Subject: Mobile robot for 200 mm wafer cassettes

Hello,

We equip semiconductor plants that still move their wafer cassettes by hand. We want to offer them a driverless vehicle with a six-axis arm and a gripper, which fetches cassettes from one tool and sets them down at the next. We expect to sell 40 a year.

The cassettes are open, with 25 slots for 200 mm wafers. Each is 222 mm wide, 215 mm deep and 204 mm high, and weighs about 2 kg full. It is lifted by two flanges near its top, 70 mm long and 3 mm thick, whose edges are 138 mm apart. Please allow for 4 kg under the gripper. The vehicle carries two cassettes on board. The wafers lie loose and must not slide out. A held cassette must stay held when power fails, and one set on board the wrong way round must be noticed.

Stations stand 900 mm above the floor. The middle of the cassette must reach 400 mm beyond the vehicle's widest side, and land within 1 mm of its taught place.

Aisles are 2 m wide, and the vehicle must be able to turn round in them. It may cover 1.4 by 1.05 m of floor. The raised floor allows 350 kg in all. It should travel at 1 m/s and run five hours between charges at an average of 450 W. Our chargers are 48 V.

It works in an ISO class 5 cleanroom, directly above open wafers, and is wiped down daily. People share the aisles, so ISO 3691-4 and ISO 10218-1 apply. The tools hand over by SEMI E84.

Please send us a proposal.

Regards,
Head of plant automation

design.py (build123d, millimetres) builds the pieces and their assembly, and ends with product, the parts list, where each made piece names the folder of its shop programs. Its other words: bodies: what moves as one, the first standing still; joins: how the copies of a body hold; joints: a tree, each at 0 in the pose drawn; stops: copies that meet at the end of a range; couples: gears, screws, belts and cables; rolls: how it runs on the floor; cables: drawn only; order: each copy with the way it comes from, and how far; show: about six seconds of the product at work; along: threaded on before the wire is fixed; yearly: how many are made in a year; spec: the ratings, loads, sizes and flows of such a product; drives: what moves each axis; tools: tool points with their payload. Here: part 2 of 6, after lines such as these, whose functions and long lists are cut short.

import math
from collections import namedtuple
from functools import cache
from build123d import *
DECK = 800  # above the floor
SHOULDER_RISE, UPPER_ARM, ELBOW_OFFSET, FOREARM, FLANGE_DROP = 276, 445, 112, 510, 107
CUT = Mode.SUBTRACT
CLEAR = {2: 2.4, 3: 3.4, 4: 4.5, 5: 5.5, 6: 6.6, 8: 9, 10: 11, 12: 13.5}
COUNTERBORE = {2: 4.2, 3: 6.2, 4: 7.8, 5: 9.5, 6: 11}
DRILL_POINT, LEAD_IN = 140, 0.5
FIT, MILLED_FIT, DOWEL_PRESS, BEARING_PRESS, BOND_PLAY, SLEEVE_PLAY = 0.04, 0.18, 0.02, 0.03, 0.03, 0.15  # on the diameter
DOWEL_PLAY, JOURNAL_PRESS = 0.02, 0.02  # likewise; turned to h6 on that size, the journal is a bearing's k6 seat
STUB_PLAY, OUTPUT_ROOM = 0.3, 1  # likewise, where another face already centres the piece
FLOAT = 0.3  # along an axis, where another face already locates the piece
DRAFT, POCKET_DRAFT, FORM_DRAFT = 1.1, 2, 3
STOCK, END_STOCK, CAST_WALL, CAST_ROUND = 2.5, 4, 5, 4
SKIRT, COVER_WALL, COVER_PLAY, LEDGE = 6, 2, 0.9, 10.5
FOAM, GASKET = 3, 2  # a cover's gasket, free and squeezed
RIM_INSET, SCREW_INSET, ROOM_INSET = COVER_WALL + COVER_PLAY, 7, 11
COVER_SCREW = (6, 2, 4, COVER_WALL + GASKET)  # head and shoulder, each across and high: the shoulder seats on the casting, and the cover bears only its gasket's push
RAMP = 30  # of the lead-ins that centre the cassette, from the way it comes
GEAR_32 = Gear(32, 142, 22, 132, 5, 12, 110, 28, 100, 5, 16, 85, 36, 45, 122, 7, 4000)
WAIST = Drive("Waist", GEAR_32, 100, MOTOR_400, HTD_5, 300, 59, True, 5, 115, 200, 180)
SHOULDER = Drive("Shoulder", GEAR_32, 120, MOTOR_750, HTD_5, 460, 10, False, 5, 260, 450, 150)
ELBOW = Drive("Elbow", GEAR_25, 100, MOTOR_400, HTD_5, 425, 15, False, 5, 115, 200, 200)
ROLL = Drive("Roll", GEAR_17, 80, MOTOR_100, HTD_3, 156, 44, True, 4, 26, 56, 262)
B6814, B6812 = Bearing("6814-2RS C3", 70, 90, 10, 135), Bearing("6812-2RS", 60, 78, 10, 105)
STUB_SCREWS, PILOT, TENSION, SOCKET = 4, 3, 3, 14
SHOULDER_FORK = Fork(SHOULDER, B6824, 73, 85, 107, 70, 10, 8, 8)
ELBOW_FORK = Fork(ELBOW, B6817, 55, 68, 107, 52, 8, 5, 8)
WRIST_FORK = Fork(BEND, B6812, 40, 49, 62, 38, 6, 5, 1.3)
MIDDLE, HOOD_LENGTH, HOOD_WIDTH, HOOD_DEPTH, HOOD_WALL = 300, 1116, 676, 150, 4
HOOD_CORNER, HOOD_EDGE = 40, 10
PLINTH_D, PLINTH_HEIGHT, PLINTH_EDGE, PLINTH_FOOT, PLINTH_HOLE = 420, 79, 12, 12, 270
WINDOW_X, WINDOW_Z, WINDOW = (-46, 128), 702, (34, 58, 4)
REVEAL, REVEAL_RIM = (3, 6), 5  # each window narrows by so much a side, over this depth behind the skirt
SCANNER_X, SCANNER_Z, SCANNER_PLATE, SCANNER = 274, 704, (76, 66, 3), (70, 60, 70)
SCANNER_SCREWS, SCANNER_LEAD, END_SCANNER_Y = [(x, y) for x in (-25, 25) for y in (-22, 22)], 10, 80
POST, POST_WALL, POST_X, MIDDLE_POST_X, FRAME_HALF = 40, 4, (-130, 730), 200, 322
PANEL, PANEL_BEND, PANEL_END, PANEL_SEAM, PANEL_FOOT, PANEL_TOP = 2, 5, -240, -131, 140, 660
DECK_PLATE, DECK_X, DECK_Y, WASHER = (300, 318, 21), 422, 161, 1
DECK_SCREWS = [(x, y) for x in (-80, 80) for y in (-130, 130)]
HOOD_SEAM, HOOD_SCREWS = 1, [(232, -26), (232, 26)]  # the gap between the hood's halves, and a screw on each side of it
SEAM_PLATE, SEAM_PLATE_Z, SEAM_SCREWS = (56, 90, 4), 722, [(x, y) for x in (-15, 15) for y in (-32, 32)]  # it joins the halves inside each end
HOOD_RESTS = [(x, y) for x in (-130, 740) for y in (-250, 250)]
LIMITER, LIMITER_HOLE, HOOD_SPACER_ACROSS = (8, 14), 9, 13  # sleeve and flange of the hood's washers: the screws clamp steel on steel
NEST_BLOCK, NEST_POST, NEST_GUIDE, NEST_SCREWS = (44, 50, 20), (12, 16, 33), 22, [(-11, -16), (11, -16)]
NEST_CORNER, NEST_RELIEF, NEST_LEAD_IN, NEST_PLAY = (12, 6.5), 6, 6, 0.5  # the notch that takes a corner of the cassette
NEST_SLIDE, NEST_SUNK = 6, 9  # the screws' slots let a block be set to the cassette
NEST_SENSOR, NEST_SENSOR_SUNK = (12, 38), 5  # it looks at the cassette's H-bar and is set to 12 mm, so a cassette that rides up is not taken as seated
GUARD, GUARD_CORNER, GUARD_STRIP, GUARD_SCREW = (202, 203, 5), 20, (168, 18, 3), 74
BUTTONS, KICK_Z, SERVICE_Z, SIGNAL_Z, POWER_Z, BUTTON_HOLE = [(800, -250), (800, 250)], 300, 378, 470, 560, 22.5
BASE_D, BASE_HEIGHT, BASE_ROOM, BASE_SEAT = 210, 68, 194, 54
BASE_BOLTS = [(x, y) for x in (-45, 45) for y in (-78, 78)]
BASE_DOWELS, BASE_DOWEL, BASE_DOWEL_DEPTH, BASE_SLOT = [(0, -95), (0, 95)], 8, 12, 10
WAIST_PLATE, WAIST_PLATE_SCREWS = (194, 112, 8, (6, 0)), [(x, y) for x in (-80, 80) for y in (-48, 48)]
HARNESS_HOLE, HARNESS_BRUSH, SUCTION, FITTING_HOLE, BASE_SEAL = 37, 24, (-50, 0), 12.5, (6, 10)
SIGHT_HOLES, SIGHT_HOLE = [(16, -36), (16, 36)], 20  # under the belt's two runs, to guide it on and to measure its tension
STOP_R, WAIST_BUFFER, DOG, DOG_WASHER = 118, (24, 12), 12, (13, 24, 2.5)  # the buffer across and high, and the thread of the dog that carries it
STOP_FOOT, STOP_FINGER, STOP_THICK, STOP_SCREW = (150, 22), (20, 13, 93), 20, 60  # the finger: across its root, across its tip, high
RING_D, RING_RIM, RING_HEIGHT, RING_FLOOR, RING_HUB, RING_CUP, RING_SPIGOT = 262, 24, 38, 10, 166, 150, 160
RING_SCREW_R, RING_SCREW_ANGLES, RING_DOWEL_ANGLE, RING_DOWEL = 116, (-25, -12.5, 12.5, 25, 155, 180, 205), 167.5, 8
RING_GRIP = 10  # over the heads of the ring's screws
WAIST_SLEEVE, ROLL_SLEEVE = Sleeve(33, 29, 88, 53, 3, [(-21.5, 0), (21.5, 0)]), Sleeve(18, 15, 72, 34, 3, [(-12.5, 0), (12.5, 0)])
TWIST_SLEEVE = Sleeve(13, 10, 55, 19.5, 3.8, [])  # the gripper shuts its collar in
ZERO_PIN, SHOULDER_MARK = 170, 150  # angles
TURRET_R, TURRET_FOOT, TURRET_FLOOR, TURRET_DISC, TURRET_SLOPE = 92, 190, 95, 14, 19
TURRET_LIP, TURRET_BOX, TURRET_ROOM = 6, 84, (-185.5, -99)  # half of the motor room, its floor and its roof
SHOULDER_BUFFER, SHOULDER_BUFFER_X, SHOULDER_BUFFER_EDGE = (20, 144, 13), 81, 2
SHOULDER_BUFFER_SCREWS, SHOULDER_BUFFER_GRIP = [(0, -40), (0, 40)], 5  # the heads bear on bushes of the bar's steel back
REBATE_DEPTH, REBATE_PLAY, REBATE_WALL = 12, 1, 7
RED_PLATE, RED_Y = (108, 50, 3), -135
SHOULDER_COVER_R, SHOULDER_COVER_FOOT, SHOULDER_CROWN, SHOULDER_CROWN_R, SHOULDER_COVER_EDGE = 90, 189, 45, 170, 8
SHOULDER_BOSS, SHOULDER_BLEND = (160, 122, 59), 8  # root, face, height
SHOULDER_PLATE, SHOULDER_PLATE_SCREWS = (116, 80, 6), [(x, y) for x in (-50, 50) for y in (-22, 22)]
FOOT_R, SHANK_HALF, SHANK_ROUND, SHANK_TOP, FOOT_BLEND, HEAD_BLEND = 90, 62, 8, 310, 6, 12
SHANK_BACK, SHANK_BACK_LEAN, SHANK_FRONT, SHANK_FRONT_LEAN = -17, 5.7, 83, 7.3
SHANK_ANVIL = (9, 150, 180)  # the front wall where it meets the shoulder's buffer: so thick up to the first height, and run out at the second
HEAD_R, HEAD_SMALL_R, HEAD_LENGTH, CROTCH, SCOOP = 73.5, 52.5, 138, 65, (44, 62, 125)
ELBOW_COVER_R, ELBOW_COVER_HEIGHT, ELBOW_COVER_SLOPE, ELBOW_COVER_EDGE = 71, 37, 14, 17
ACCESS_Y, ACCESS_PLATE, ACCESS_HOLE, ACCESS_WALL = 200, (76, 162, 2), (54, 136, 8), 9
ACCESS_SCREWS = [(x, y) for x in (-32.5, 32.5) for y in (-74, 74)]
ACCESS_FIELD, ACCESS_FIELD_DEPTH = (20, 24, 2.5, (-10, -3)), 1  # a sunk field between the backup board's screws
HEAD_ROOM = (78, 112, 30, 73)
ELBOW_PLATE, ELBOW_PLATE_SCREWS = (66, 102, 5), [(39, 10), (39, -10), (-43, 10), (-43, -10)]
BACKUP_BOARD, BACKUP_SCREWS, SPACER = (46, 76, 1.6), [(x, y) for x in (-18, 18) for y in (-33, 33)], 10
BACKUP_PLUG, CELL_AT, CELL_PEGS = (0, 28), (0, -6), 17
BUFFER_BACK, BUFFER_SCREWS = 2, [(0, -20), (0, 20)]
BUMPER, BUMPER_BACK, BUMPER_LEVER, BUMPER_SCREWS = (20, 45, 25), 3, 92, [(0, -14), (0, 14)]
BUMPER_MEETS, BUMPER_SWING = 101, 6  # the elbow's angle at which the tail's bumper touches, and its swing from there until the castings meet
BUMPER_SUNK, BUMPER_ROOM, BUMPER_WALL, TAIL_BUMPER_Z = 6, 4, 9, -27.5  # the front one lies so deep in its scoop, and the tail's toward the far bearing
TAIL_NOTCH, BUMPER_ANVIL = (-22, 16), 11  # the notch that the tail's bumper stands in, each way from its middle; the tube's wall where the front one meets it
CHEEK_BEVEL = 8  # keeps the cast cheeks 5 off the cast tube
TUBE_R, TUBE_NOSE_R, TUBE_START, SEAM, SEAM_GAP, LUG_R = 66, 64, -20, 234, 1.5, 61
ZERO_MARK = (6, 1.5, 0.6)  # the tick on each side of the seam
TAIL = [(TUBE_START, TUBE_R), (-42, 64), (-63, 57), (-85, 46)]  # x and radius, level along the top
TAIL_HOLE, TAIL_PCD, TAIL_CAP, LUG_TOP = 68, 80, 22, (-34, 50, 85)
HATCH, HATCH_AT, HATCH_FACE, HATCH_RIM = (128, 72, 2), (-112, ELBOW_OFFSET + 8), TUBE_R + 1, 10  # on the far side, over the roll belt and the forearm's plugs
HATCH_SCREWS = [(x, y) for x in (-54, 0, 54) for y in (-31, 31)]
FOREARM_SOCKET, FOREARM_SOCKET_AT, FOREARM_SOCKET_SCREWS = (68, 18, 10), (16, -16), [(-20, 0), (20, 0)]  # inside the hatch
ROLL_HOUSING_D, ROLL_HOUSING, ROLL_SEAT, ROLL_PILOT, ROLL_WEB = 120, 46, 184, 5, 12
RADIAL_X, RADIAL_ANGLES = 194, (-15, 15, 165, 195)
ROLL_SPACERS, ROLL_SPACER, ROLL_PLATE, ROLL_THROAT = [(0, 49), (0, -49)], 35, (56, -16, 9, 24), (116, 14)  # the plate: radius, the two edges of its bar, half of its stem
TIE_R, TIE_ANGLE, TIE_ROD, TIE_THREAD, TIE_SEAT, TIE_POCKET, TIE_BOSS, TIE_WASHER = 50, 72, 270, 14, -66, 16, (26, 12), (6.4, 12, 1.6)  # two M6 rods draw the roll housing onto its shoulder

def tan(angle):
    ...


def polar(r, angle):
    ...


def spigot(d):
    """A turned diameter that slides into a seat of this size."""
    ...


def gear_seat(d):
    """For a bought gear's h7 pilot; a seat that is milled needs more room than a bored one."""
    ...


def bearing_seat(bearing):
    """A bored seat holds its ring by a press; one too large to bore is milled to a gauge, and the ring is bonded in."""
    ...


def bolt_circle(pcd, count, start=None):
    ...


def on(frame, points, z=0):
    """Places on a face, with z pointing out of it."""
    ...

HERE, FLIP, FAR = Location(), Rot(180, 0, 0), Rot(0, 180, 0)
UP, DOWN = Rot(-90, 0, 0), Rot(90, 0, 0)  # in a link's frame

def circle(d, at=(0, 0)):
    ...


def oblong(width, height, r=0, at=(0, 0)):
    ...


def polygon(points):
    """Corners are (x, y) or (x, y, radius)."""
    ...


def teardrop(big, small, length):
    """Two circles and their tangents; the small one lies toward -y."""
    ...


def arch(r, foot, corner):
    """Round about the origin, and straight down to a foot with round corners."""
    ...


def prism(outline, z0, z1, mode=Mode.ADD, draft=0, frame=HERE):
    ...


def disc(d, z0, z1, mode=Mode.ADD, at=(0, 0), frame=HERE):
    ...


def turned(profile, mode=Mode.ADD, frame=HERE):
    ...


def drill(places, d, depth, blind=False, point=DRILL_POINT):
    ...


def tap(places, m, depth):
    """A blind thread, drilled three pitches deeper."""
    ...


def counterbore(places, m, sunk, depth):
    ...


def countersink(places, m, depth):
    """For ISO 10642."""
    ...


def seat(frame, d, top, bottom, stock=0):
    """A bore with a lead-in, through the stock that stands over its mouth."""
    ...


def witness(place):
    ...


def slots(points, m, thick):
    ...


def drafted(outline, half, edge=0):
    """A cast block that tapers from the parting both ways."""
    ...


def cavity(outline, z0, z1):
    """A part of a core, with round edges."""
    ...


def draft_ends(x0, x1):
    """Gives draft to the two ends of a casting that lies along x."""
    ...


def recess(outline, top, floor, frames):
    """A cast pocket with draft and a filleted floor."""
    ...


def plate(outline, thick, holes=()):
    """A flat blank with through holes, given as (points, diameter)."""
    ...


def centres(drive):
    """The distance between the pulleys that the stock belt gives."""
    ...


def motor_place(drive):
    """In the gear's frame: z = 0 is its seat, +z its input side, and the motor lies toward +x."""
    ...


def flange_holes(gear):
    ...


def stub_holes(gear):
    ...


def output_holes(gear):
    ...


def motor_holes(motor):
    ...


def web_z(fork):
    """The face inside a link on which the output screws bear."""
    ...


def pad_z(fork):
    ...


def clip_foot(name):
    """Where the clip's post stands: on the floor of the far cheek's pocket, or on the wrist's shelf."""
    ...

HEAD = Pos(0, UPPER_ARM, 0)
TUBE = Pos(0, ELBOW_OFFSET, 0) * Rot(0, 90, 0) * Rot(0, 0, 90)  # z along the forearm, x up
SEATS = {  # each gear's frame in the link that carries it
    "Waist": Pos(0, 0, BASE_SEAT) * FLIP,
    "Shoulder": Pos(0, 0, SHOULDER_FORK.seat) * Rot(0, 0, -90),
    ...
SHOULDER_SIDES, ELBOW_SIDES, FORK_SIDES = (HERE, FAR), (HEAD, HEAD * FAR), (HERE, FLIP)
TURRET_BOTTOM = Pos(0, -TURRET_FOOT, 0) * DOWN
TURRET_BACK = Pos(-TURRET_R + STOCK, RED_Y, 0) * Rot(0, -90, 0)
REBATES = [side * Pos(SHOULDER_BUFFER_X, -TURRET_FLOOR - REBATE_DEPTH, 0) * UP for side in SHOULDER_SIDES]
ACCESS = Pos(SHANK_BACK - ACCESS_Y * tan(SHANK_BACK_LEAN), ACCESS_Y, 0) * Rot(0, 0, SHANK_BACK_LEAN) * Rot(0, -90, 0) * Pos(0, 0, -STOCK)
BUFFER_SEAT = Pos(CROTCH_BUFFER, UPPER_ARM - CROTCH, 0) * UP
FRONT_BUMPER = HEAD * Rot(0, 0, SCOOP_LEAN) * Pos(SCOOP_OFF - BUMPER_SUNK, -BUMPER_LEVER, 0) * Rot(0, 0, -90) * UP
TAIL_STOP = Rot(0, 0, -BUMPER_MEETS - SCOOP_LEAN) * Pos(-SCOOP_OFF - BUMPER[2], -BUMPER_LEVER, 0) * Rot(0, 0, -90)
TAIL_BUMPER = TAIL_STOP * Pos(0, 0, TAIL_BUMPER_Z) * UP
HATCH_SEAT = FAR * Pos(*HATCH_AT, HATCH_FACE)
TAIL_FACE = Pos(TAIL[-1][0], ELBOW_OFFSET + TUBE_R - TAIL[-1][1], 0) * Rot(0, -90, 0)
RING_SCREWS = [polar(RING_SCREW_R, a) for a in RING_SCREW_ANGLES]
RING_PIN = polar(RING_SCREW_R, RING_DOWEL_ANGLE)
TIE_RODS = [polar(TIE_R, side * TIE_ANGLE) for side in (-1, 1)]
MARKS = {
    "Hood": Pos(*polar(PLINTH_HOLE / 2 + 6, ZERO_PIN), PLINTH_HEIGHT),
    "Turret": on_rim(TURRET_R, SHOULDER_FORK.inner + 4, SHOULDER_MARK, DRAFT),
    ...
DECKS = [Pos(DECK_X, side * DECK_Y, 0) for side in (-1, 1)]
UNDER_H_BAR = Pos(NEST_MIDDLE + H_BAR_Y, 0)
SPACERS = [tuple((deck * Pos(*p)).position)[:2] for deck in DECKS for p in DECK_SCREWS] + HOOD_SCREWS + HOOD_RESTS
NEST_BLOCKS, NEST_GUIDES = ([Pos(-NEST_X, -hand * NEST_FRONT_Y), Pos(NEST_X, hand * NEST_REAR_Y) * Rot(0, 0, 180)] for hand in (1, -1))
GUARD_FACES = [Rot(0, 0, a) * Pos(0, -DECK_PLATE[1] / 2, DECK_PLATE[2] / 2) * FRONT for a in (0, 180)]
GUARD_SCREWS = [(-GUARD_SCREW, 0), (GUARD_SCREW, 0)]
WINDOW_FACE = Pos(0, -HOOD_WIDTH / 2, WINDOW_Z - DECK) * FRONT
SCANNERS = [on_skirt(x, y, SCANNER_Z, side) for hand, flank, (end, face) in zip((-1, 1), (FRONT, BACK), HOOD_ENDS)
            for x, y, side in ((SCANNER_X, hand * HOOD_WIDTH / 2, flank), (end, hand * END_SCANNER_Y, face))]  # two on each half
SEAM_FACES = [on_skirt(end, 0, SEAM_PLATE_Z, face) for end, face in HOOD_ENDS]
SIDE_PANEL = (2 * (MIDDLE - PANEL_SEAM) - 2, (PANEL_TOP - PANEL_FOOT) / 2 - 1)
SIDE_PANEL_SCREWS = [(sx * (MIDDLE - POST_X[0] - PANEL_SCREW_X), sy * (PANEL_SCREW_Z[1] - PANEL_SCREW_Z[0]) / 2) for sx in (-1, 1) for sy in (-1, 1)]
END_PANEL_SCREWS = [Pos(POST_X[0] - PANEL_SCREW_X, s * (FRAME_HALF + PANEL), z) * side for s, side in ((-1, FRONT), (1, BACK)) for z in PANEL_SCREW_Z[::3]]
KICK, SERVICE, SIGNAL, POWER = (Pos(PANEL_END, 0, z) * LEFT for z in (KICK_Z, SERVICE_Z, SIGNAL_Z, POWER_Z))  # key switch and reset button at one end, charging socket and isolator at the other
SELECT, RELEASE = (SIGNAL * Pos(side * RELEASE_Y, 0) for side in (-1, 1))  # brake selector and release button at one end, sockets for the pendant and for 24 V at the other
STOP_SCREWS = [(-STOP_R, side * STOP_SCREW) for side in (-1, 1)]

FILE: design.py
def make_end_panel():
    with BuildPart() as panel:
        for inset, mode in ((0, Mode.ADD), (PANEL, CUT)):
            x, y, r = PANEL_END + inset, FRAME_HALF + PANEL - inset, PANEL_BEND + PANEL - inset
            prism(polygon([(x, -y, r), (PANEL_SEAM, -y), (PANEL_SEAM, y), (x, y, r)]), PANEL_FOOT, PANEL_TOP, mode)
        drill(END_PANEL_SCREWS, CLEAR[4], PANEL)
        drill([KICK, SERVICE, SIGNAL, POWER, SELECT, RELEASE], BUTTON_HOLE, PANEL)
    return panel.part


def make_side_panel():
    return plate(oblong(*SIDE_PANEL, 3), PANEL, [(SIDE_PANEL_SCREWS, CLEAR[4])])


def make_side_window():
    return make_side_panel()  # it keeps hands from the wiring that is in view under the skirt


@cache
def hood_form(inset, rounder=0):
    """The hood's skin, or a surface that lies inset under it; z = 0 is the deck."""
    with BuildPart() as form:
        prism(oblong(HOOD_LENGTH - 2 * inset, HOOD_WIDTH - 2 * inset, HOOD_CORNER - inset, (MIDDLE, 0)), -HOOD_DEPTH, -inset, draft=FORM_DRAFT)
        fillet(form.edges().group_by(Axis.Z)[-1], HOOD_EDGE - inset + rounder)
        prism(circle(PLINTH_D - 2 * inset), -inset, PLINTH_HEIGHT - inset, draft=FORM_DRAFT)
        fillet(form.edges().group_by(Axis.Z)[-1], PLINTH_EDGE - inset)
        fillet([e for e in form.edges().filter_by(GeomType.CIRCLE) if abs(e.radius - PLINTH_D / 2 + inset) < 0.01], PLINTH_FOOT + inset)
    return form.part


def hood_half(side):
    """The hood is parted along its middle, so that each half slides off sideways from under the arm."""
    with BuildPart() as hood:
        add(hood_form(0))
        add(hood_form(HOOD_WALL), mode=CUT)
        disc(PLINTH_HOLE, PLINTH_HEIGHT - 2 * HOOD_WALL, PLINTH_HEIGHT, CUT)
        for x in WINDOW_X:
            prism(oblong(*WINDOW, (x, 0)), -3 * HOOD_WALL, HOOD_WALL, CUT, frame=WINDOW_FACE)
        drill(on(HERE, SPACERS[: -len(HOOD_RESTS)]), LIMITER_HOLE, HOOD_WALL)
        witness(MARKS["Hood"])
        drill(on(HERE, BUTTONS), BUTTON_HOLE, HOOD_WALL)
        drill([deck * UNDER_H_BAR for deck in DECKS], NEST_SENSOR[0] + 4, HOOD_WALL)
        for faces, points, d in ((SCANNERS, SCANNER_SCREWS, CLEAR[4]), (SCANNERS, [(0, 0)], SCANNER_LEAD), (SEAM_FACES, SEAM_SCREWS, CLEAR[4])):
            drill([place for face in faces for place in on(Pos(0, 0, -DECK) * face, points, 1)], d, HOOD_WALL + 2)
        split(bisect_by=Plane(origin=(0, side * HOOD_SEAM / 2, 0), z_dir=(0, side, 0)))
    return hood.part


def make_near_hood():
    return hood_half(-1)


def make_far_hood():
    return hood_half(1)


def make_seam_plate():
    return plate(oblong(*SEAM_PLATE[:2], 4), SEAM_PLATE[2], [(SEAM_SCREWS, 4)])


def make_window_reveal():
    (width, high, r), (narrower, deep) = WINDOW, REVEAL
    with BuildPart() as reveal:
        prism(oblong(width + 2 * REVEAL_RIM, high + 2 * REVEAL_RIM, r + REVEAL_RIM), 0, deep)
        prism(oblong(*WINDOW), 0, deep, CUT, math.degrees(math.atan(narrower / deep)))
    return reveal.part


def make_scanner_plate():
    return plate(oblong(*SCANNER_PLATE[:2], 2), SCANNER_PLATE[2], [(SCANNER_SCREWS, CLEAR[4]), ([(0, 0)], SCANNER_LEAD)])


def make_deck_plate():
    length, width, thick = DECK_PLATE
    with BuildPart() as deck:
        prism(oblong(length, width, 15), 0, thick)
        counterbore(on(HERE, DECK_SCREWS, thick), 5, 6, thick)
        tap([p for blocks, hand in ((NEST_BLOCKS, 1), (NEST_GUIDES, -1)) for block in blocks for p in on(block, nest_screws(hand), thick)], 4, 12)
        drill([UNDER_H_BAR * Pos(0, 0, thick)], NEST_SENSOR[0], thick)  # M12x1 for the presence sensor
        tap([p for face in GUARD_FACES for p in on(face, GUARD_SCREWS)], 4, 12)
    return deck.part


def nest_screws(hand):
    return [(x, hand * y) for x, y in NEST_SCREWS]


def nest_notch(hand, grown=0):
    (x, y), size = NEST_CORNER, NEST_BLOCK[0]
    return oblong(size + 2 * grown, size + 2 * grown, NEST_RELIEF / 2 + grown, (x + size / 2, hand * (y + size / 2)))


def nest_relief(hand):
    """The cutter runs on into the end wall, and so leaves room for the cassette's sharp corner."""
    return oblong(2 * NEST_RELIEF, NEST_RELIEF, NEST_RELIEF, (NEST_CORNER[0] + NEST_RELIEF / 2, hand * (NEST_CORNER[1] + NEST_RELIEF / 2)))


def nest_post():
    return oblong(*NEST_POST[:2], 3, (NEST_CORNER[0] - NEST_LEAD_IN - 2 - NEST_POST[0] / 2, 0))


def nest_piece(height, hand):
    """A corner of the cassette slides down the ramps into the notch, which holds it along and across the vehicle; it stands on the deck plate."""
    with BuildPart() as block:
        prism(oblong(*NEST_BLOCK[:2], 3), 0, height)
        for outline in (nest_notch(hand), nest_relief(hand)):
            prism(outline, 0, height, CUT)
        prism(nest_notch(hand, NEST_LEAD_IN), height, height - NEST_LEAD_IN / tan(RAMP), CUT, RAMP)
        for point in nest_screws(hand):
            for width, floor in ((CLEAR[4], 0), (COUNTERBORE[4], NEST_BLOCK[2] - NEST_SUNK)):
                prism(oblong(width + NEST_SLIDE, width, width, point), floor, height, CUT)
    return block.part


def make_nest_block():
    with BuildPart() as block:
        add(nest_piece(NEST_BLOCK[2], 1))
        prism(nest_post(), NEST_BLOCK[2], NEST_POST[2])
        chamfer(block.edges().group_by(Axis.Z)[-1], 2)
    return block.part


def make_nest_guide():
    return nest_piece(NEST_GUIDE, -1)


def make_guard():
    half, foot = GUARD[0] / 2, -GUARD_STRIP[1] / 2
    return plate(polygon([(-half, foot), (half, foot), (half, foot + GUARD[1], GUARD_CORNER), (-half, foot + GUARD[1], GUARD_CORNER)]), GUARD[2], [(GUARD_SCREWS, CLEAR[4])])


def make_guard_strip():
    return plate(oblong(*GUARD_STRIP[:2], 3), GUARD_STRIP[2], [(GUARD_SCREWS, CLEAR[4])])


# ---- Waist
def base_block():
    with BuildPart() as block:
        prism(circle(BASE_D), -STOCK, BASE_HEIGHT + STOCK, draft=DRAFT)
    return block.part


@cache
def base_core():
    with BuildSketch() as outline:
        Circle(BASE_ROOM / 2)
        for points, d in ((BASE_BOLTS, 25), (BASE_DOWELS, 18), (WAIST_PLATE_SCREWS, 15)):
            add([circle(d, point) for point in points], mode=CUT)
        fillet(outline.vertices().filter_by(lambda v: abs(v.Y) > 1 and math.hypot(v.X, v.Y) > BASE_ROOM / 2 - 0.01), CAST_ROUND + 2)
    with BuildPart() as room:
        prism(outline.sketch, -STOCK, BASE_SEAT - PILOT)
        fillet(room.edges().group_by(Axis.Z)[-1], CAST_ROUND - 1)
        prism(circle(GEAR_32.seal - 2 * STOCK), BASE_SEAT - PILOT, BASE_HEIGHT + STOCK, draft=POCKET_DRAFT)
    return room.part


def dowel_slot():
    """The first dowel locates the base. The second only clocks it, in a slot that points at the first."""
    width = BASE_DOWEL + FIT
    return oblong(width, BASE_SLOT, width, BASE_DOWELS[1])


def make_base():
    gear, under = WAIST.gear, SEATS["Waist"]
    with BuildPart() as base:
        add(base_block())
        add(base_core(), mode=CUT)
        disc(BASE_D + 2, 0, BASE_HEIGHT, Mode.INTERSECT)
        seat(under, gear_seat(gear.flange), PILOT, 0)
        seat(under, gear.seal, 0, BASE_SEAT - BASE_HEIGHT)
        drill(on(under, flange_holes(gear)), gear.flange_m, BASE_HEIGHT - BASE_SEAT)
        tap(on(FLIP, BASE_BOLTS), 12, 24)
        tap(on(FLIP, WAIST_PLATE_SCREWS), 5, 12)
        drill([Pos(*BASE_DOWELS[0]) * FLIP], BASE_DOWEL + DOWEL_PLAY, BASE_DOWEL_DEPTH, blind=True)
        prism(dowel_slot(), 0, BASE_DOWEL_DEPTH, CUT)
    return base.part


def make_stop_post():
    """It bears the waist's 200 N m unbent; in a run at full speed, 85 J, its finger bends about 11 mm at under 10 kN, and it is then renewed.
    That force meets the dog 13 mm under the ring: 130 N m, where the ring bears 290 under the dog's washer."""
    (length, high), (root, tip, top) = STOP_FOOT, STOP_FINGER
    side = [(length / 2, 0), (length / 2, high), (root / 2, high, 6), (tip / 2, top)]
    with BuildPart() as post:
        prism(polygon(side + [(-x, *rest) for x, *rest in side[::-1]]), 0, STOP_THICK)
        drill([Pos(x, high, STOP_THICK / 2) * UP for _, x in STOP_SCREWS], CLEAR[10], high)
    return post.part


def motor_plate(drive, outline, screws, m):
    """Its slots let the motor slide to tension the belt."""
    with BuildPart() as carrier:
        add(plate(outline, drive.plate, [([(0, 0)], drive.motor.pilot + 0.3), (motor_holes(drive.motor), CLEAR[drive.motor.m])]))
        slots(screws, m, drive.plate)
    return carrier.part


def make_waist_motor_plate():
    shift = Pos(-centres(WAIST), 0)
    with BuildPart() as carrier:
        add(motor_plate(WAIST, shift * oblong(*WAIST_PLATE), [(x - centres(WAIST), y) for x, y in WAIST_PLATE_SCREWS], 5))
        drill(on(shift, [(0, 0)], WAIST.plate), HARNESS_HOLE, WAIST.plate)
        drill(on(shift, [SUCTION], WAIST.plate), FITTING_HOLE, WAIST.plate)
        drill(on(shift, SIGHT_HOLES, WAIST.plate), SIGHT_HOLE, WAIST.plate)
    return carrier.part


def make_base_seal():
    """Round the motor plate, in the top plate's hole: it closes the base, so that the blower draws on the arm."""
    (length, width, r, at), (wide, thick) = WAIST_PLATE, BASE_SEAL
    return plate(ring_between(oblong(length + 2 * wide, width + 2 * wide, r + wide, at), oblong(*WAIST_PLATE)), thick)


def ring_profile():
    bore, recess_r, pilot, rim = WAIST_SLEEVE.outside / 2, GEAR_32.output / 2, spigot(RING_SPIGOT) / 2, RING_HEIGHT - RING_RIM
    room, deep = (GEAR_32.spigot + OUTPUT_ROOM) / 2, PILOT + FLOAT
    return [(bore, deep), (room, deep), (room, 0), (recess_r, 0), (recess_r, -PILOT, LEAD_IN), (RING_HUB / 2, -PILOT, 1), (RING_HUB / 2, rim), (RING_D / 2, rim, 1), (RING_D / 2, RING_HEIGHT, 1),
            (pilot, RING_HEIGHT), (pilot, RING_HEIGHT + PILOT, LEAD_IN), (RING_CUP / 2, RING_HEIGHT + PILOT, LEAD_IN), (RING_CUP / 2, RING_FLOOR), (bore, RING_FLOOR, LEAD_IN)]


def make_turret_ring():
    with BuildPart() as ring:
        turned(ring_profile())
        drill(on(HERE, output_holes(GEAR_32), RING_FLOOR), CLEAR[GEAR_32.output_m], RING_FLOOR)
        drill(on(HERE, WAIST_SLEEVE.screws, RING_FLOOR), 3, RING_FLOOR)
        counterbore([place * FLIP for place in on(HERE, RING_SCREWS, RING_HEIGHT - RING_RIM)], 6, RING_RIM - RING_GRIP, RING_RIM)
        drill(on(HERE, [RING_PIN], RING_HEIGHT), RING_DOWEL - DOWEL_PRESS, RING_RIM)
        drill([Pos(STOP_R, 0, RING_HEIGHT)], DOG, RING_RIM)  # M12 for the stop dog
        drill([Rot(0, 0, ZERO_PIN) * Pos(RING_D / 2, 0, RING_HEIGHT - RING_GRIP / 2) * Rot(0, 90, 0)], 4, 6, blind=True, point=118)  # a pin in it points at the plinth's dot
    return ring.part


def sleeve_profile(sleeve):
    """It turns with a gear's output, and keeps the cables off the fast hollow shaft; z = 0 is the face on which its collar bears."""
    outside, bore, collar = (sleeve.outside - SLEEVE_PLAY) / 2, sleeve.bore / 2, sleeve.collar / 2
    return [(bore, -sleeve.thick, 1), (collar, -sleeve.thick, 0.3), (collar, 0, 0.3), (outside, 0), (outside, sleeve.length, LEAD_IN), (bore, sleeve.length, LEAD_IN)]


def cable_sleeve(sleeve):
    with BuildPart() as tube:
        turned(sleeve_profile(sleeve))
        if sleeve.screws:
            drill(on(FLIP, sleeve.screws, sleeve.thick), CLEAR[3], sleeve.thick)
    return tube.part


def make_waist_sleeve():
    return cable_sleeve(WAIST_SLEEVE)


def make_roll_sleeve():
    return cable_sleeve(ROLL_SLEEVE)


def make_twist_sleeve():
    return cable_sleeve(TWIST_SLEEVE)


# ---- What the three forked joints share
def machine_cheek(fork, side, outline, cover_screws, gear_screws, mouth=None):
    """Cover rim, gear or stub seat, seal bore and threads of one cheek."""
    gear = fork.drive.gear
    prism(outline(-fork.margin), fork.rim, fork.rim + 2 * STOCK, CUT, frame=side)
    prism(ring_between(outline(-fork.margin), outline(RIM_INSET)), fork.rim - SKIRT, fork.rim, CUT, frame=side)
    seat(side, gear_seat(gear.flange), mouth or fork.seat + STOCK, fork.seat, stock=STOCK)
    seat(side, gear.seal, fork.seat, fork.inner)
    drill(on(side, gear_screws, fork.seat), gear.flange_m, fork.seat - fork.inner)
    tap(on(side, cover_screws, fork.rim), 3, 7)


def ring_between(outer, inner):
    with BuildSketch() as ring:
        add(outer)
        add(inner, mode=CUT)
    return ring.sketch

def machine_hub(fork):
    """The link between the cheeks: pilot and screw holes for the gear's output, and the far bearing's seat.
    A spigot's H7 bore is finished through that seat, in its set-up: the bearing then runs out 0.03, within its C3 clearance."""
    gear, bearing = fork.drive.gear, fork.bearing
    seat(HERE, output_recess(gear), fork.face, fork.seat - gear.reach)
    if gear.spigot:
        seat(HERE, gear.spigot, fork.seat - gear.reach, web_z(fork))
    drill(on(HERE, output_holes(gear), fork.seat - gear.reach), CLEAR[gear.output_m], fork.web)
    seat(FAR, bearing_seat(bearing), fork.face, fork.face - bearing.width)


def output_recess(gear):
    return gear.output + OUTPUT_ROOM * bool(gear.spigot)


def hub_cores(fork):
    """The cored holes on the gear's side and on the bearing's."""
    return fork.drive.gear.output - 2 * STOCK, bearing_mouth(fork.bearing) - 2 * STOCK


def spot_face(gear):
    return gear.output_pcd + 2 * gear.output_m + 2


def core_hub(fork, outside):
    """Leaves the web and the bearing's boss standing in a link's core."""
    gear, (near, far) = fork.drive.gear, hub_cores(fork)
    disc(spot_face(gear) + 12, web_z(fork) - STOCK, fork.face, CUT)
    disc(outside, -fork.face, fork.bearing.width + CAST_WALL - fork.face, CUT)
    disc(far, -fork.face - STOCK, 0)
    disc(gear.spigot - 2 * STOCK, 0, fork.face)
    disc(near, fork.seat - gear.reach + STOCK, fork.face + STOCK)


def machine_cast_hub(fork, outside):
    for side in (HERE, FAR):
        disc(outside, fork.face, fork.face + 2 * STOCK, CUT, frame=side)
    machine_hub(fork)
    disc(bearing_mouth(fork.bearing), -fork.face, fork.bearing.width + CAST_WALL - fork.face, CUT)
    disc(spot_face(fork.drive.gear), 0, web_z(fork), CUT)


def bearing_mouth(bearing):
    """The shoulder's bore: it touches the outer ring only."""
    return bearing.outside - round((bearing.outside - bearing.bore) / 4)


def stub_profile(fork):
    """The gear's own bearing locates the link along the axis, so the far bearing floats."""
    gear, journal, shoulder = fork.drive.gear, fork.bearing.bore / 2, fork.face - fork.seat + FLOAT
    pilot, flange, tip = (gear.seal - STUB_PLAY) / 2, gear.flange / 2 - 0.25, shoulder - FLOAT - fork.bearing.width
    step = [(journal + 2, shoulder), (journal + 2, shoulder + 1), (pilot, shoulder + 1, LEAD_IN)] if pilot > journal + 2 else [(pilot, shoulder, 0.2)]
    return [(journal - 4, tip, 1), (journal, tip, LEAD_IN), (journal, shoulder), *step, (pilot, 0), (flange, 0, 0.3), (flange, fork.stub, 0.3), (journal - 4, fork.stub, 2)]


def stub_axle(fork):
    """Hollow for the cables; it closes the bore through which the output screws are driven.
    The bearing centres it while its screws are tightened: its pilot leaves 0.15 each way, where the gear and the two cheeks may be 0.12 out of line."""
    with BuildPart() as stub:
        turned(stub_profile(fork))
        drill(on(HERE, stub_holes(fork.drive.gear), fork.stub), CLEAR[fork.drive.gear.flange_m], fork.stub)
    return stub.part


def make_shoulder_stub():
    return stub_axle(SHOULDER_FORK)


def make_elbow_stub():
    return stub_axle(ELBOW_FORK)


def make_bend_stub():
    return stub_axle(WRIST_FORK)


LEDGE_Z = SKIRT + GASKET + COVER_WALL - 0.1  # the cover's ledge above its lower edge, which stays 0.1 clear of the casting's step, so that the screws' shoulders set the squeeze


def formed_cover(form, screws):
    with BuildPart() as cover:
        add(form(0))
        add(form(COVER_WALL), mode=CUT)
        drill(on(HERE, screws, LEDGE_Z), CLEAR[COVER_SCREW[2]], COVER_WALL)
    return cover.part


def sloped(inset, slope):
    """How far a leaning wall's foot moves in, if the wall and the ledge under it both lie inset deeper."""
    return inset * tan(45 - slope / 2)


def cover_skirt(outline, inset):
    with BuildPart() as skirt:
        prism(outline(inset), 0, LEDGE_Z - inset, draft=FORM_DRAFT)
        fillet(skirt.edges().group_by(Axis.Z)[-1], COVER_WALL + 0.3 - inset)
    return skirt.part


def gasket(outline, screws):
    return plate(ring_between(outline(RIM_INSET), outline(ROOM_INSET)), FOAM, [(screws, CLEAR[COVER_SCREW[2]])])


# ---- Turret
def shoulder_outline(inset):
    return arch(SHOULDER_COVER_R - inset, SHOULDER_COVER_FOOT - inset, max(12 - inset, 1) if inset < LEDGE else 14)


SHOULDER_SCREWS = [(0, SHOULDER_COVER_R - SCREW_INSET)] + [(side * (SHOULDER_COVER_R - SCREW_INSET), y) for side in (-1, 1) for y in (0, -85, -178)]
SHOULDER_PAD = oblong(SHOULDER_PLATE[0] + 4, SHOULDER_PLATE[1] + TENSION, 7.5, (0, -centres(SHOULDER)))


def motor_window(drive, at, stock=0):
    """On the gear's side it is cored with stock and milled, so that the motor has its whole travel."""
    return oblong(drive.motor.side + TENSION - 2 * stock, drive.motor.side + TENSION - 2 * stock, 7.5, at)


@cache
def turret_block():
    fork, half, foot = SHOULDER_FORK, SHOULDER_FORK.rim + STOCK, TURRET_FOOT + STOCK + 2
    top, r = TURRET_DISC - TURRET_FOOT, RING_D / 2 - 1
    with BuildPart() as disc_foot:
        revolve(polygon([(0, -foot - 5), (r, -foot - 5), (r, top, CAST_ROUND), (0, top + r * tan(TURRET_SLOPE))]), Axis.Y)
        with BuildPart(mode=Mode.INTERSECT):
            drafted(oblong(2 * RING_D, 2 * foot), fork.rim - SKIRT - 2)
    with BuildPart() as block:
        drafted(arch(TURRET_R, foot, 0), half)
        add(disc_foot.part)
        fillet(block.edges().filter_by(lambda e: top < e.center().Y < -TURRET_FLOOR - 40 and abs(e.center().X) > TURRET_R - 3 and 30 < e.length and e.bounding_box().size.Z > 30 and e.bounding_box().size.X < 5), CAST_ROUND)
        recess(shoulder_outline(ROOM_INSET), half, pad_z(fork) + STOCK, SHOULDER_SIDES)
        recess(circle(2 * (SHOULDER_COVER_R - ROOM_INSET) + 0.5), half, fork.seat + STOCK, SHOULDER_SIDES)
    return block.part


def rebate_corner():
    return SHOULDER_BUFFER_X - SHOULDER_BUFFER[0] / 2 - REBATE_PLAY, -TURRET_FLOOR - REBATE_DEPTH


def turret_gap():
    wide, (step, ledge) = RING_D / 2, rebate_corner()
    side = [(step, -TURRET_FLOOR, TURRET_LIP), (step, ledge, CAST_ROUND), (wide, ledge, 10), (wide, wide, 10)]
    return polygon(side + [(-x, y, r) for x, y, r in side[::-1]])


def turret_room():
    (floor, roof), wall, (step, ledge) = TURRET_ROOM, TURRET_R - CAST_WALL - 2, rebate_corner()
    side = [(wall, floor), (wall, ledge - REBATE_WALL), (step - CAST_WALL, ledge - REBATE_WALL), (step - CAST_WALL, roof)]
    return polygon([(x, y, CAST_ROUND) for x, y in side] + [(-x, y, CAST_ROUND) for x, y in side[::-1]])


@cache
def turret_cores():
    """The gap between the cheeks with their bores, and the motor room with its windows."""
    fork = SHOULDER_FORK
    with BuildPart() as gap:
        cavity(turret_gap(), -fork.inner, fork.inner)
        disc(fork.drive.gear.seal - 2 * STOCK, -fork.seat - STOCK, fork.seat + STOCK)
    with BuildPart() as room:
        cavity(turret_room(), -TURRET_BOX, TURRET_BOX)
        disc(RING_SPIGOT - 2 * STOCK, -TURRET_FOOT - 10, TURRET_ROOM[0], frame=UP)
        for side, stock in zip(SHOULDER_SIDES, (STOCK, 0)):
            prism(motor_window(SHOULDER, (0, -centres(SHOULDER)), stock), 0, fork.rim + STOCK, frame=side)
    return gap.part, room.part


def red_recess():
    return oblong(RED_PLATE[0] + 0.6, RED_PLATE[1] + 0.6, 3.3)


def make_turret():
    fork = SHOULDER_FORK
    with BuildPart() as turret:
        add(turret_block())
        add(turret_cores(), mode=CUT)
        for side, holes in zip(SHOULDER_SIDES, (flange_holes, stub_holes)):
            machine_cheek(fork, side, shoulder_outline, SHOULDER_SCREWS, holes(fork.drive.gear))
        prism(SHOULDER_PAD, pad_z(fork), fork.rim, CUT)
        prism(motor_window(SHOULDER, (0, -centres(SHOULDER))), TURRET_BOX - CAST_ROUND, pad_z(fork), CUT)
        drill(on(Pos(0, -centres(SHOULDER)), SHOULDER_PLATE_SCREWS, pad_z(fork)), 5, pad_z(fork) - TURRET_BOX)
        tap([FAR * clip_foot("Shoulder")], 4, 8)
        prism(oblong(RING_D + 20, RING_D), 0, 10, CUT, frame=TURRET_BOTTOM)
        seat(TURRET_BOTTOM, RING_SPIGOT, 0, -CAST_WALL - 1)
        tap(on(TURRET_BOTTOM, [(x, -y) for x, y in RING_SCREWS]), 6, 12)
        drill(on(TURRET_BOTTOM, [(RING_PIN[0], -RING_PIN[1])]), RING_DOWEL, 10, blind=True)
        prism(red_recess(), 0, 5, CUT, frame=TURRET_BACK)
        drill(spread(REBATES, SHOULDER_BUFFER_SCREWS), 4, REBATE_WALL + 1)
        witness(MARKS["Turret"])
    return turret.part


def make_red_plate():
    return plate(oblong(*RED_PLATE[:2], 3), RED_PLATE[2])


def make_shoulder_motor_plate():
    length, width, r = SHOULDER_PLATE
    return motor_plate(SHOULDER, oblong(width, length, r), [(y, x) for x, y in SHOULDER_PLATE_SCREWS], 5)


@cache
def shoulder_form(inset):
    root, face, height = SHOULDER_BOSS
    with BuildPart() as crown:
        prism(arch(SHOULDER_COVER_R - LEDGE - inset, SHOULDER_COVER_FOOT - LEDGE + 2 - inset, 20 - inset), LEDGE_Z - inset, SHOULDER_CROWN + 1, draft=FORM_DRAFT + 1)
        disc(2 * (SHOULDER_CROWN_R - inset), -2 * SHOULDER_COVER_FOOT, SHOULDER_COVER_FOOT, Mode.INTERSECT, (0, SHOULDER_CROWN_R - SHOULDER_CROWN), UP)
        fillet(crown.faces().filter_by(GeomType.CYLINDER).sort_by(SortBy.AREA)[-1].edges(), SHOULDER_COVER_EDGE - inset)
    slope = math.degrees(math.atan((root - 4 - face) / 2 / (height - LEDGE_Z)))
    with BuildPart() as boss:
        prism(circle(root - 4 - 2 * sloped(inset, slope)), LEDGE_Z - inset, height - inset, draft=slope)
        fillet(boss.edges().group_by(Axis.Z)[-1], 5 - inset)
    with BuildPart() as form:
        add([crown.part, boss.part])
        fillet([e for e in new_edges(crown.part, boss.part, combined=form.part) if e.center().Z > LEDGE_Z + 1], SHOULDER_BLEND + inset)
        add(cover_skirt(shoulder_outline, inset))
    return form.part


def make_shoulder_cover():
    return formed_cover(shoulder_form, SHOULDER_SCREWS)


def make_shoulder_gasket():
    return gasket(shoulder_outline, SHOULDER_SCREWS)


# ---- Upper arm
def elbow_outline(inset):
    return teardrop(ELBOW_COVER_R - inset, ELBOW_COVER_R - HEAD_R + HEAD_SMALL_R - inset, HEAD_LENGTH)


ELBOW_SCREWS = [(x, y + drop) for drop, r, angles in ((0, ELBOW_COVER_R, (0, 90, 180)), (-HEAD_LENGTH, ELBOW_COVER_R - HEAD_R + HEAD_SMALL_R, (-9, -90, 189))) for x, y in (polar(r - SCREW_INSET, a) for a in angles)]
ELBOW_MOTOR = SEATS["Elbow"] * motor_place(ELBOW)
ELBOW_PAD = oblong(ELBOW_PLATE[0] + 3, ELBOW_PLATE[1] + 3, ELBOW_PLATE[0], (0, UPPER_ARM - centres(ELBOW) + 2))


def shank_outline(back=0, front=((0, 0), (0, SHANK_TOP))):
    """Inside these walls; the front one is given as (thickness, height)."""
    return polygon([(SHANK_BACK + back, 0), *((SHANK_FRONT - wall - y * tan(SHANK_FRONT_LEAN), y) for wall, y in front), (SHANK_BACK + back - SHANK_TOP * tan(SHANK_BACK_LEAN), SHANK_TOP)])


def shank_room():
    (anvil, end, run_out), wall = SHANK_ANVIL, CAST_WALL + 1
    return shank_outline(ACCESS_WALL, [(anvil, 0), (anvil, end), (wall, run_out), (wall, SHANK_TOP)])


@cache
def upper_arm_block():
    fork = ELBOW_FORK
    with BuildPart() as block:
        prism(shank_outline(), 0, SHANK_HALF, draft=DRAFT)
        fillet(block.edges().group_by(Axis.Z)[-1], SHANK_ROUND)
        for outline, half, blend in ((circle(2 * FOOT_R + 2), SHOULDER_FORK.face, FOOT_BLEND), (HEAD * teardrop(HEAD_R, HEAD_SMALL_R, HEAD_LENGTH), fork.rim, HEAD_BLEND)):
            shank = block.part
            end = prism(outline, 0, half + STOCK, draft=DRAFT)
            fillet([e for e in new_edges(shank, end, combined=block.part) if e.center().Z > 1], blend)
        mirror(about=Plane.XY)
        recess(elbow_outline(ROOM_INSET), fork.rim + STOCK, pad_z(fork) + STOCK, ELBOW_SIDES)
        recess(circle(2 * (ELBOW_COVER_R - ROOM_INSET) + 0.5), fork.rim + STOCK, fork.seat + STOCK, ELBOW_SIDES)
    return block.part


def elbow_gap():
    near, wide, deep = SCOOP
    side = [(near, -CROTCH, 5), (wide, -deep, 5), (wide + 40, -deep, 10), (wide + 40, wide + 40, 10)]
    return polygon(side + [(-x, y, r) for x, y, r in side[::-1]])


def bumper_seat():
    return oblong(BUMPER[0] + 2 * BUMPER_ROOM, BUMPER[1] + 2 * BUMPER_ROOM, BUMPER_ROOM + 2)


def access_recess():
    return oblong(ACCESS_PLATE[0] + 0.8, ACCESS_PLATE[1] + 0.8, 5.4)


@cache
def upper_arm_cores():
    """The gap of the elbow fork with its scoops, and the hollow from the foot to the motor room."""
    fork, hub = ELBOW_FORK, SHOULDER_FORK
    with BuildPart() as bevel:
        prism(HEAD * elbow_gap(), 0, fork.inner + CHEEK_BEVEL)
        prism(HEAD * teardrop(HEAD_R + CAST_ROUND, HEAD_SMALL_R + CAST_ROUND, HEAD_LENGTH), fork.inner + CHEEK_BEVEL + CAST_ROUND, fork.inner - CAST_ROUND, CUT, 45)
        split(bisect_by=Plane.XY.offset(fork.inner - CAST_ROUND))
    with BuildPart() as gap:
        cavity(HEAD * elbow_gap(), -fork.inner, fork.inner)
        add([side * bevel.part for side in SHOULDER_SIDES])
        prism(bumper_seat(), 0, 2 * BUMPER_SUNK, frame=FRONT_BUMPER)
        disc(fork.drive.gear.seal - 2 * STOCK, -fork.seat - STOCK, fork.seat + STOCK, frame=HEAD)
    width, length, r, half = HEAD_ROOM
    with BuildPart() as hollow:
        cavity(circle(2 * (FOOT_R - CAST_WALL - 1)), hub.bearing.width + CAST_WALL - hub.face, hub.face - 2 * CAST_ROUND)
        cavity(shank_room(), CAST_WALL - SHANK_HALF, SHANK_HALF - CAST_WALL)
        core_hub(hub, 2 * (FOOT_R - CAST_WALL - 1))
        cavity(oblong(width, length, r, (0, UPPER_ARM - CROTCH - CAST_WALL - 1 - length / 2)), -half, half)
        for side, stock in zip(SHOULDER_SIDES, (STOCK, 0)):
            prism(motor_window(ELBOW, (0, UPPER_ARM - centres(ELBOW)), stock), 0, pad_z(fork) + STOCK, frame=side)
        prism(oblong(*ACCESS_HOLE), -2 * ACCESS_WALL, 2 * STOCK, frame=ACCESS)
    return gap.part, hollow.part


def make_upper_arm():
    fork, hub = ELBOW_FORK, SHOULDER_FORK
    with BuildPart() as arm:
        add(upper_arm_block())
        add(upper_arm_cores(), mode=CUT)
        machine_cast_hub(hub, 2 * FOOT_R + 4)
        for side, holes in zip(ELBOW_SIDES, (flange_holes, stub_holes)):
            machine_cheek(fork, side, elbow_outline, ELBOW_SCREWS, holes(fork.drive.gear))
        prism(ELBOW_PAD, pad_z(fork), fork.rim, CUT)
        prism(motor_window(ELBOW, (0, UPPER_ARM - centres(ELBOW))), HEAD_ROOM[3], pad_z(fork), CUT)
        drill(on(ELBOW_MOTOR, ELBOW_PLATE_SCREWS), 4, pad_z(fork) - HEAD_ROOM[3])
        tap([FAR * clip_foot("Elbow")], 4, 8)
        prism(access_recess(), 0, 2 * STOCK, CUT, frame=ACCESS)
        drill(on(ACCESS, ACCESS_SCREWS), 3, ACCESS_WALL)
        tap(on(BUFFER_SEAT, BUFFER_SCREWS), 4, 8)
        drill(on(FRONT_BUMPER, BUMPER_SCREWS), 4, 2 * BUMPER_WALL)
        for mark in ("Foot", "Head"):
            witness(MARKS[mark])
    return arm.part


def access_blank():
    return plate(oblong(*ACCESS_PLATE[:2], 5), ACCESS_PLATE[2], [(ACCESS_SCREWS + BACKUP_SCREWS, CLEAR[3])])


def make_access_plate():
    thick = ACCESS_PLATE[2]
    with BuildPart() as cover:
        add(access_blank())
        prism(oblong(*ACCESS_FIELD), thick - ACCESS_FIELD_DEPTH, thick, CUT)
    return cover.part


def make_backup_board():
    return plate(oblong(*BACKUP_BOARD[:2]), BACKUP_BOARD[2], [(BACKUP_SCREWS + [(CELL_AT[0], CELL_AT[1] + side * CELL_PEGS / 2) for side in (-1, 1)], 3.2)])


def make_elbow_motor_plate():
    width, length, _ = ELBOW_PLATE
    return motor_plate(ELBOW, oblong(length, width, width, (-2, 0)), ELBOW_PLATE_SCREWS, 4)


@cache
def elbow_form(inset):
    with BuildPart() as form:
        prism(elbow_outline(LEDGE + sloped(inset, ELBOW_COVER_SLOPE)), LEDGE_Z - inset, ELBOW_COVER_HEIGHT - inset, draft=ELBOW_COVER_SLOPE)
        fillet(form.edges().group_by(Axis.Z)[-1], ELBOW_COVER_EDGE - inset)
        add(cover_skirt(elbow_outline, inset))
    return form.part


def make_elbow_cover():
    return formed_cover(elbow_form, ELBOW_SCREWS)


def make_elbow_gasket():
    return gasket(elbow_outline, ELBOW_SCREWS)


# ---- Elbow housing
ROLL_BACK = ROLL_SEAT - ROLL_PILOT
RADIAL_R = TUBE_R + (TUBE_NOSE_R - TUBE_R) * (RADIAL_X - TUBE_START) / (SEAM - TUBE_START) - 0.3


def radial_places(frame, z, r):
    return [frame * Rot(0, 0, a) * Pos(r, 0, z) * Rot(0, 90, 0) for a in RADIAL_ANGLES]


def zero_mark(at):
    length, width, deep = ZERO_MARK
    prism(oblong(2 * length, width, width, at), TUBE_NOSE_R - deep, TUBE_R, CUT)


def tail_loft(inset):
    return loft([TUBE * Pos(TUBE_R - r, 0, x) * circle(2 * (r - inset)) for x, r in TAIL])


def lug_outline(inset):
    back, front, top = LUG_TOP
    r = LUG_R - inset
    lean = [math.degrees(math.atan2(top, x) + side * math.acos(LUG_R / math.hypot(x, top))) for x, side in ((back, 1), (front, -1))]
    with BuildSketch() as outline:
        with BuildLine():
            ThreePointArc(polar(r, lean[0]), (0, -r), polar(r, lean[1]))
            Polyline(polar(r, lean[1]), (front - inset, top), (back + inset, top), polar(r, lean[0]))
        make_face()
    return outline.sketch


def tail_notch(wall=0, floor=0):
    """In the far half of the tail's underside; it leaves the bumper room to bulge."""
    near, far = TAIL_NOTCH
    return TAIL_STOP * oblong(far - near + 2 * wall, 2 * BUMPER[2], CAST_ROUND + wall, ((near + far) / 2, floor + BUMPER[2]))


def tail_flat(wall=0):
    """The upper arm's scoop swings in this far while it squeezes the bumper."""
    return Rot(0, 0, -BUMPER_SWING) * TAIL_STOP * oblong(2 * (wall - TAIL_NOTCH[0]), 2 * BUMPER[2], CAST_ROUND + wall, (0, 2 * BUMPER[2] - wall - 0.5))


def hatch_outline(inset=0):
    return oblong(HATCH[0] - 2 * inset, HATCH[1] - 2 * inset, 8)


@cache
def elbow_block():
    fork = ELBOW_FORK
    with BuildPart() as block:
        tail_loft(0)
        prism(circle(2 * TAIL[-1][1]), 0, 2 * STOCK, draft=POCKET_DRAFT, frame=TAIL_FACE)
        turned([(0, TUBE_START), (TUBE_R, TUBE_START), (TUBE_NOSE_R, SEAM), (TUBE_NOSE_R, SEAM + 2 * STOCK), (0, SEAM + 2 * STOCK)], frame=TUBE)
        draft_ends(TAIL[-1][0] - END_STOCK, SEAM + END_STOCK)
        drafted(lug_outline(-1), fork.face - STOCK)
        drafted(circle(2 * LUG_R + 1), fork.face + STOCK)
        prism(hatch_outline(-1.5), -HATCH_FACE / 2, STOCK, draft=POCKET_DRAFT, frame=HATCH_SEAT)
        boss = oblong(BUMPER[0] + 2 * BUMPER_ROOM + 2, BUMPER_WALL + 2 * STOCK, CAST_ROUND - 1, (0, STOCK - BUMPER_WALL / 2))
        prism(TAIL_STOP * boss, 0, TAIL_BUMPER_Z - BUMPER[1] / 2 - 2, draft=DRAFT)
        for outline, z in ((tail_notch(floor=STOCK), -TUBE_R), (tail_flat(), -TUBE_R), (tail_flat(), TUBE_R)):
            prism(outline, 0, z, CUT, -DRAFT)
    return block.part


@cache
def elbow_core():
    fork, inside = ELBOW_FORK, ELBOW_FORK.face - STOCK - CAST_WALL
    front, throat = ROLL_HOUSING_D / 2 - STOCK + 0.5, ROLL_THROAT[0] / 2 - STOCK + 0.5
    with BuildPart() as hollow:
        cavity(lug_outline(CAST_WALL), -inside, inside)
        core_hub(fork, 2 * LUG_R)
        tail_loft(CAST_WALL + 0.5)
        disc(4 * TUBE_R, -10, 0, CUT, frame=TAIL_FACE)
        for point in TIE_RODS:
            disc(TIE_BOSS[0], TAIL[-1][0], TIE_SEAT + TIE_BOSS[1], CUT, point, TUBE)
        prism(tail_notch(CAST_WALL + 1, -BUMPER_WALL), -TUBE_R, CAST_WALL, CUT)
        prism(tail_flat(CAST_WALL + 0.5), -TUBE_R, TUBE_R, CUT)
        disc(TAIL_HOLE, -12, STOCK, frame=TAIL_FACE)
        turned([(0, TUBE_START), (TUBE_R - CAST_WALL - 0.5, TUBE_START), (front + 1.5, ROLL_BACK - ROLL_THROAT[1]), (throat, ROLL_BACK - ROLL_THROAT[1] / 2),
                (throat, ROLL_BACK + STOCK), (front, ROLL_BACK + 2 * STOCK), (front, SEAM + STOCK), (0, SEAM + STOCK)], frame=TUBE)
        prism(oblong(3 * BUMPER[0], 2 * BUMPER_ANVIL, CAST_ROUND, (BUMPER_LEVER, ELBOW_OFFSET - TUBE_R)), -TUBE_R, TUBE_R, CUT)
        cavity(Pos(-HATCH_AT[0], HATCH_AT[1]) * hatch_outline(CAST_WALL - 1), HATCH_RIM - HATCH_FACE, -HATCH_FACE / 2)
        prism(hatch_outline(HATCH_RIM + STOCK), -HATCH_FACE / 2, STOCK, frame=HATCH_SEAT)
    return hollow.part


def tie_pocket(x, y):
    """For a tie rod's nut; it is open to the side."""
    return oblong(TIE_POCKET, 2 * TIE_POCKET, TIE_POCKET, (x, y + math.copysign(TIE_POCKET / 2, y)))


def make_elbow_housing():
    fork = ELBOW_FORK
    with BuildPart() as housing:
        add(elbow_block())
        add(elbow_core(), mode=CUT)
        machine_cast_hub(fork, 2 * LUG_R + 4)
        disc(3 * TUBE_R, SEAM, SEAM + 2 * STOCK, CUT, frame=TUBE)
        seat(TUBE, ROLL_HOUSING_D, SEAM, ROLL_BACK)
        disc(ROLL_THROAT[0], ROLL_BACK - ROLL_THROAT[1], ROLL_BACK, CUT, frame=TUBE)  # the motor passes it
        for point in TIE_RODS:
            prism(tie_pocket(*point), TAIL[-1][0] - END_STOCK, TIE_SEAT, CUT, frame=TUBE)
        drill(on(TUBE, TIE_RODS, TIE_SEAT + TIE_BOSS[1]), CLEAR[6], TIE_BOSS[1])
        countersink(radial_places(TUBE, RADIAL_X, RADIAL_R), 4, CAST_WALL + 1)
        disc(3 * TUBE_R, 0, 2 * STOCK, CUT, frame=TAIL_FACE)
        tap(on(TAIL_FACE, bolt_circle(TAIL_PCD, 4)), 3, 6.5)
        prism(bumper_seat(), 0, 2 * STOCK, CUT, frame=TAIL_BUMPER)
        drill(on(TAIL_BUMPER, BUMPER_SCREWS), 4, BUMPER_WALL)
        prism(hatch_outline(-2), 0, STOCK, CUT, frame=HATCH_SEAT)
        prism(hatch_outline(HATCH_RIM), -HATCH_FACE / 2, 0, CUT, frame=HATCH_SEAT)
        tap(on(HATCH_SEAT, HATCH_SCREWS), 3, 7)
        zero_mark((SEAM, ELBOW_OFFSET))
        witness(MARKS["Lug"])
    return housing.part


def make_hatch():
    return plate(hatch_outline(), HATCH[2], [(HATCH_SCREWS, CLEAR[COVER_SCREW[2]]), ([(FOREARM_SOCKET_AT[0] + x, FOREARM_SOCKET_AT[1] + y) for x, y in FOREARM_SOCKET_SCREWS], CLEAR[3])])


def make_hatch_gasket():
    return plate(ring_between(hatch_outline(), hatch_outline(HATCH_RIM)), FOAM, [(HATCH_SCREWS, CLEAR[COVER_SCREW[2]])])


def make_tail_cap():
    r = TAIL[-1][1]  # it carries the filtered air inlet
    with BuildPart() as cap:
        prism(circle(2 * r), 0, TAIL_CAP, draft=25)
        fillet(cap.edges().group_by(Axis.Z)[-1], 12)
        turned([(0, 0), (TAIL_HOLE / 2, 0), (TAIL_HOLE / 2 - 2, TAIL_CAP - 10), (TAIL_HOLE / 2 - 10, TAIL_CAP - 5), (0, TAIL_CAP - 5)], CUT)
        counterbore(on(HERE, bolt_circle(TAIL_PCD, 4), TAIL_CAP), 3, TAIL_CAP - 3, TAIL_CAP)
        drill([Pos(0, 0, TAIL_CAP)], FITTING_HOLE, 5)
    return cap.part


ROLL_NOSE = ROLL_PILOT - ROLL_HOUSING  # the housing's front, in the gear's frame
ROLL_ROOT = ROLL_SEAT - SEAM - SEAM_GAP - PILOT  # the floor of the fork's pilot, in the gear's frame


def roll_housing_profile():
    """The gear's own bearing locates the shaft along the axis; the outer rings slide in with it, and are bonded where they stand."""
    gear, outside, shoulder = ROLL.gear, spigot(ROLL_HOUSING_D) / 2, ROLL_NOSE + 2 * B6814.width + FLOAT
    mouth, bore = bearing_mouth(B6814) / 2, (B6814.outside + BOND_PLAY) / 2
    return [(bore, ROLL_NOSE, LEAD_IN), (outside, ROLL_NOSE, LEAD_IN), (outside, ROLL_PILOT, LEAD_IN), (gear.flange / 2, ROLL_PILOT, LEAD_IN), (gear.flange / 2, 0),
            (gear.seal / 2, 0, LEAD_IN), (gear.seal / 2, -ROLL_WEB), (mouth, -ROLL_WEB), (mouth, shoulder), (bore, shoulder)]
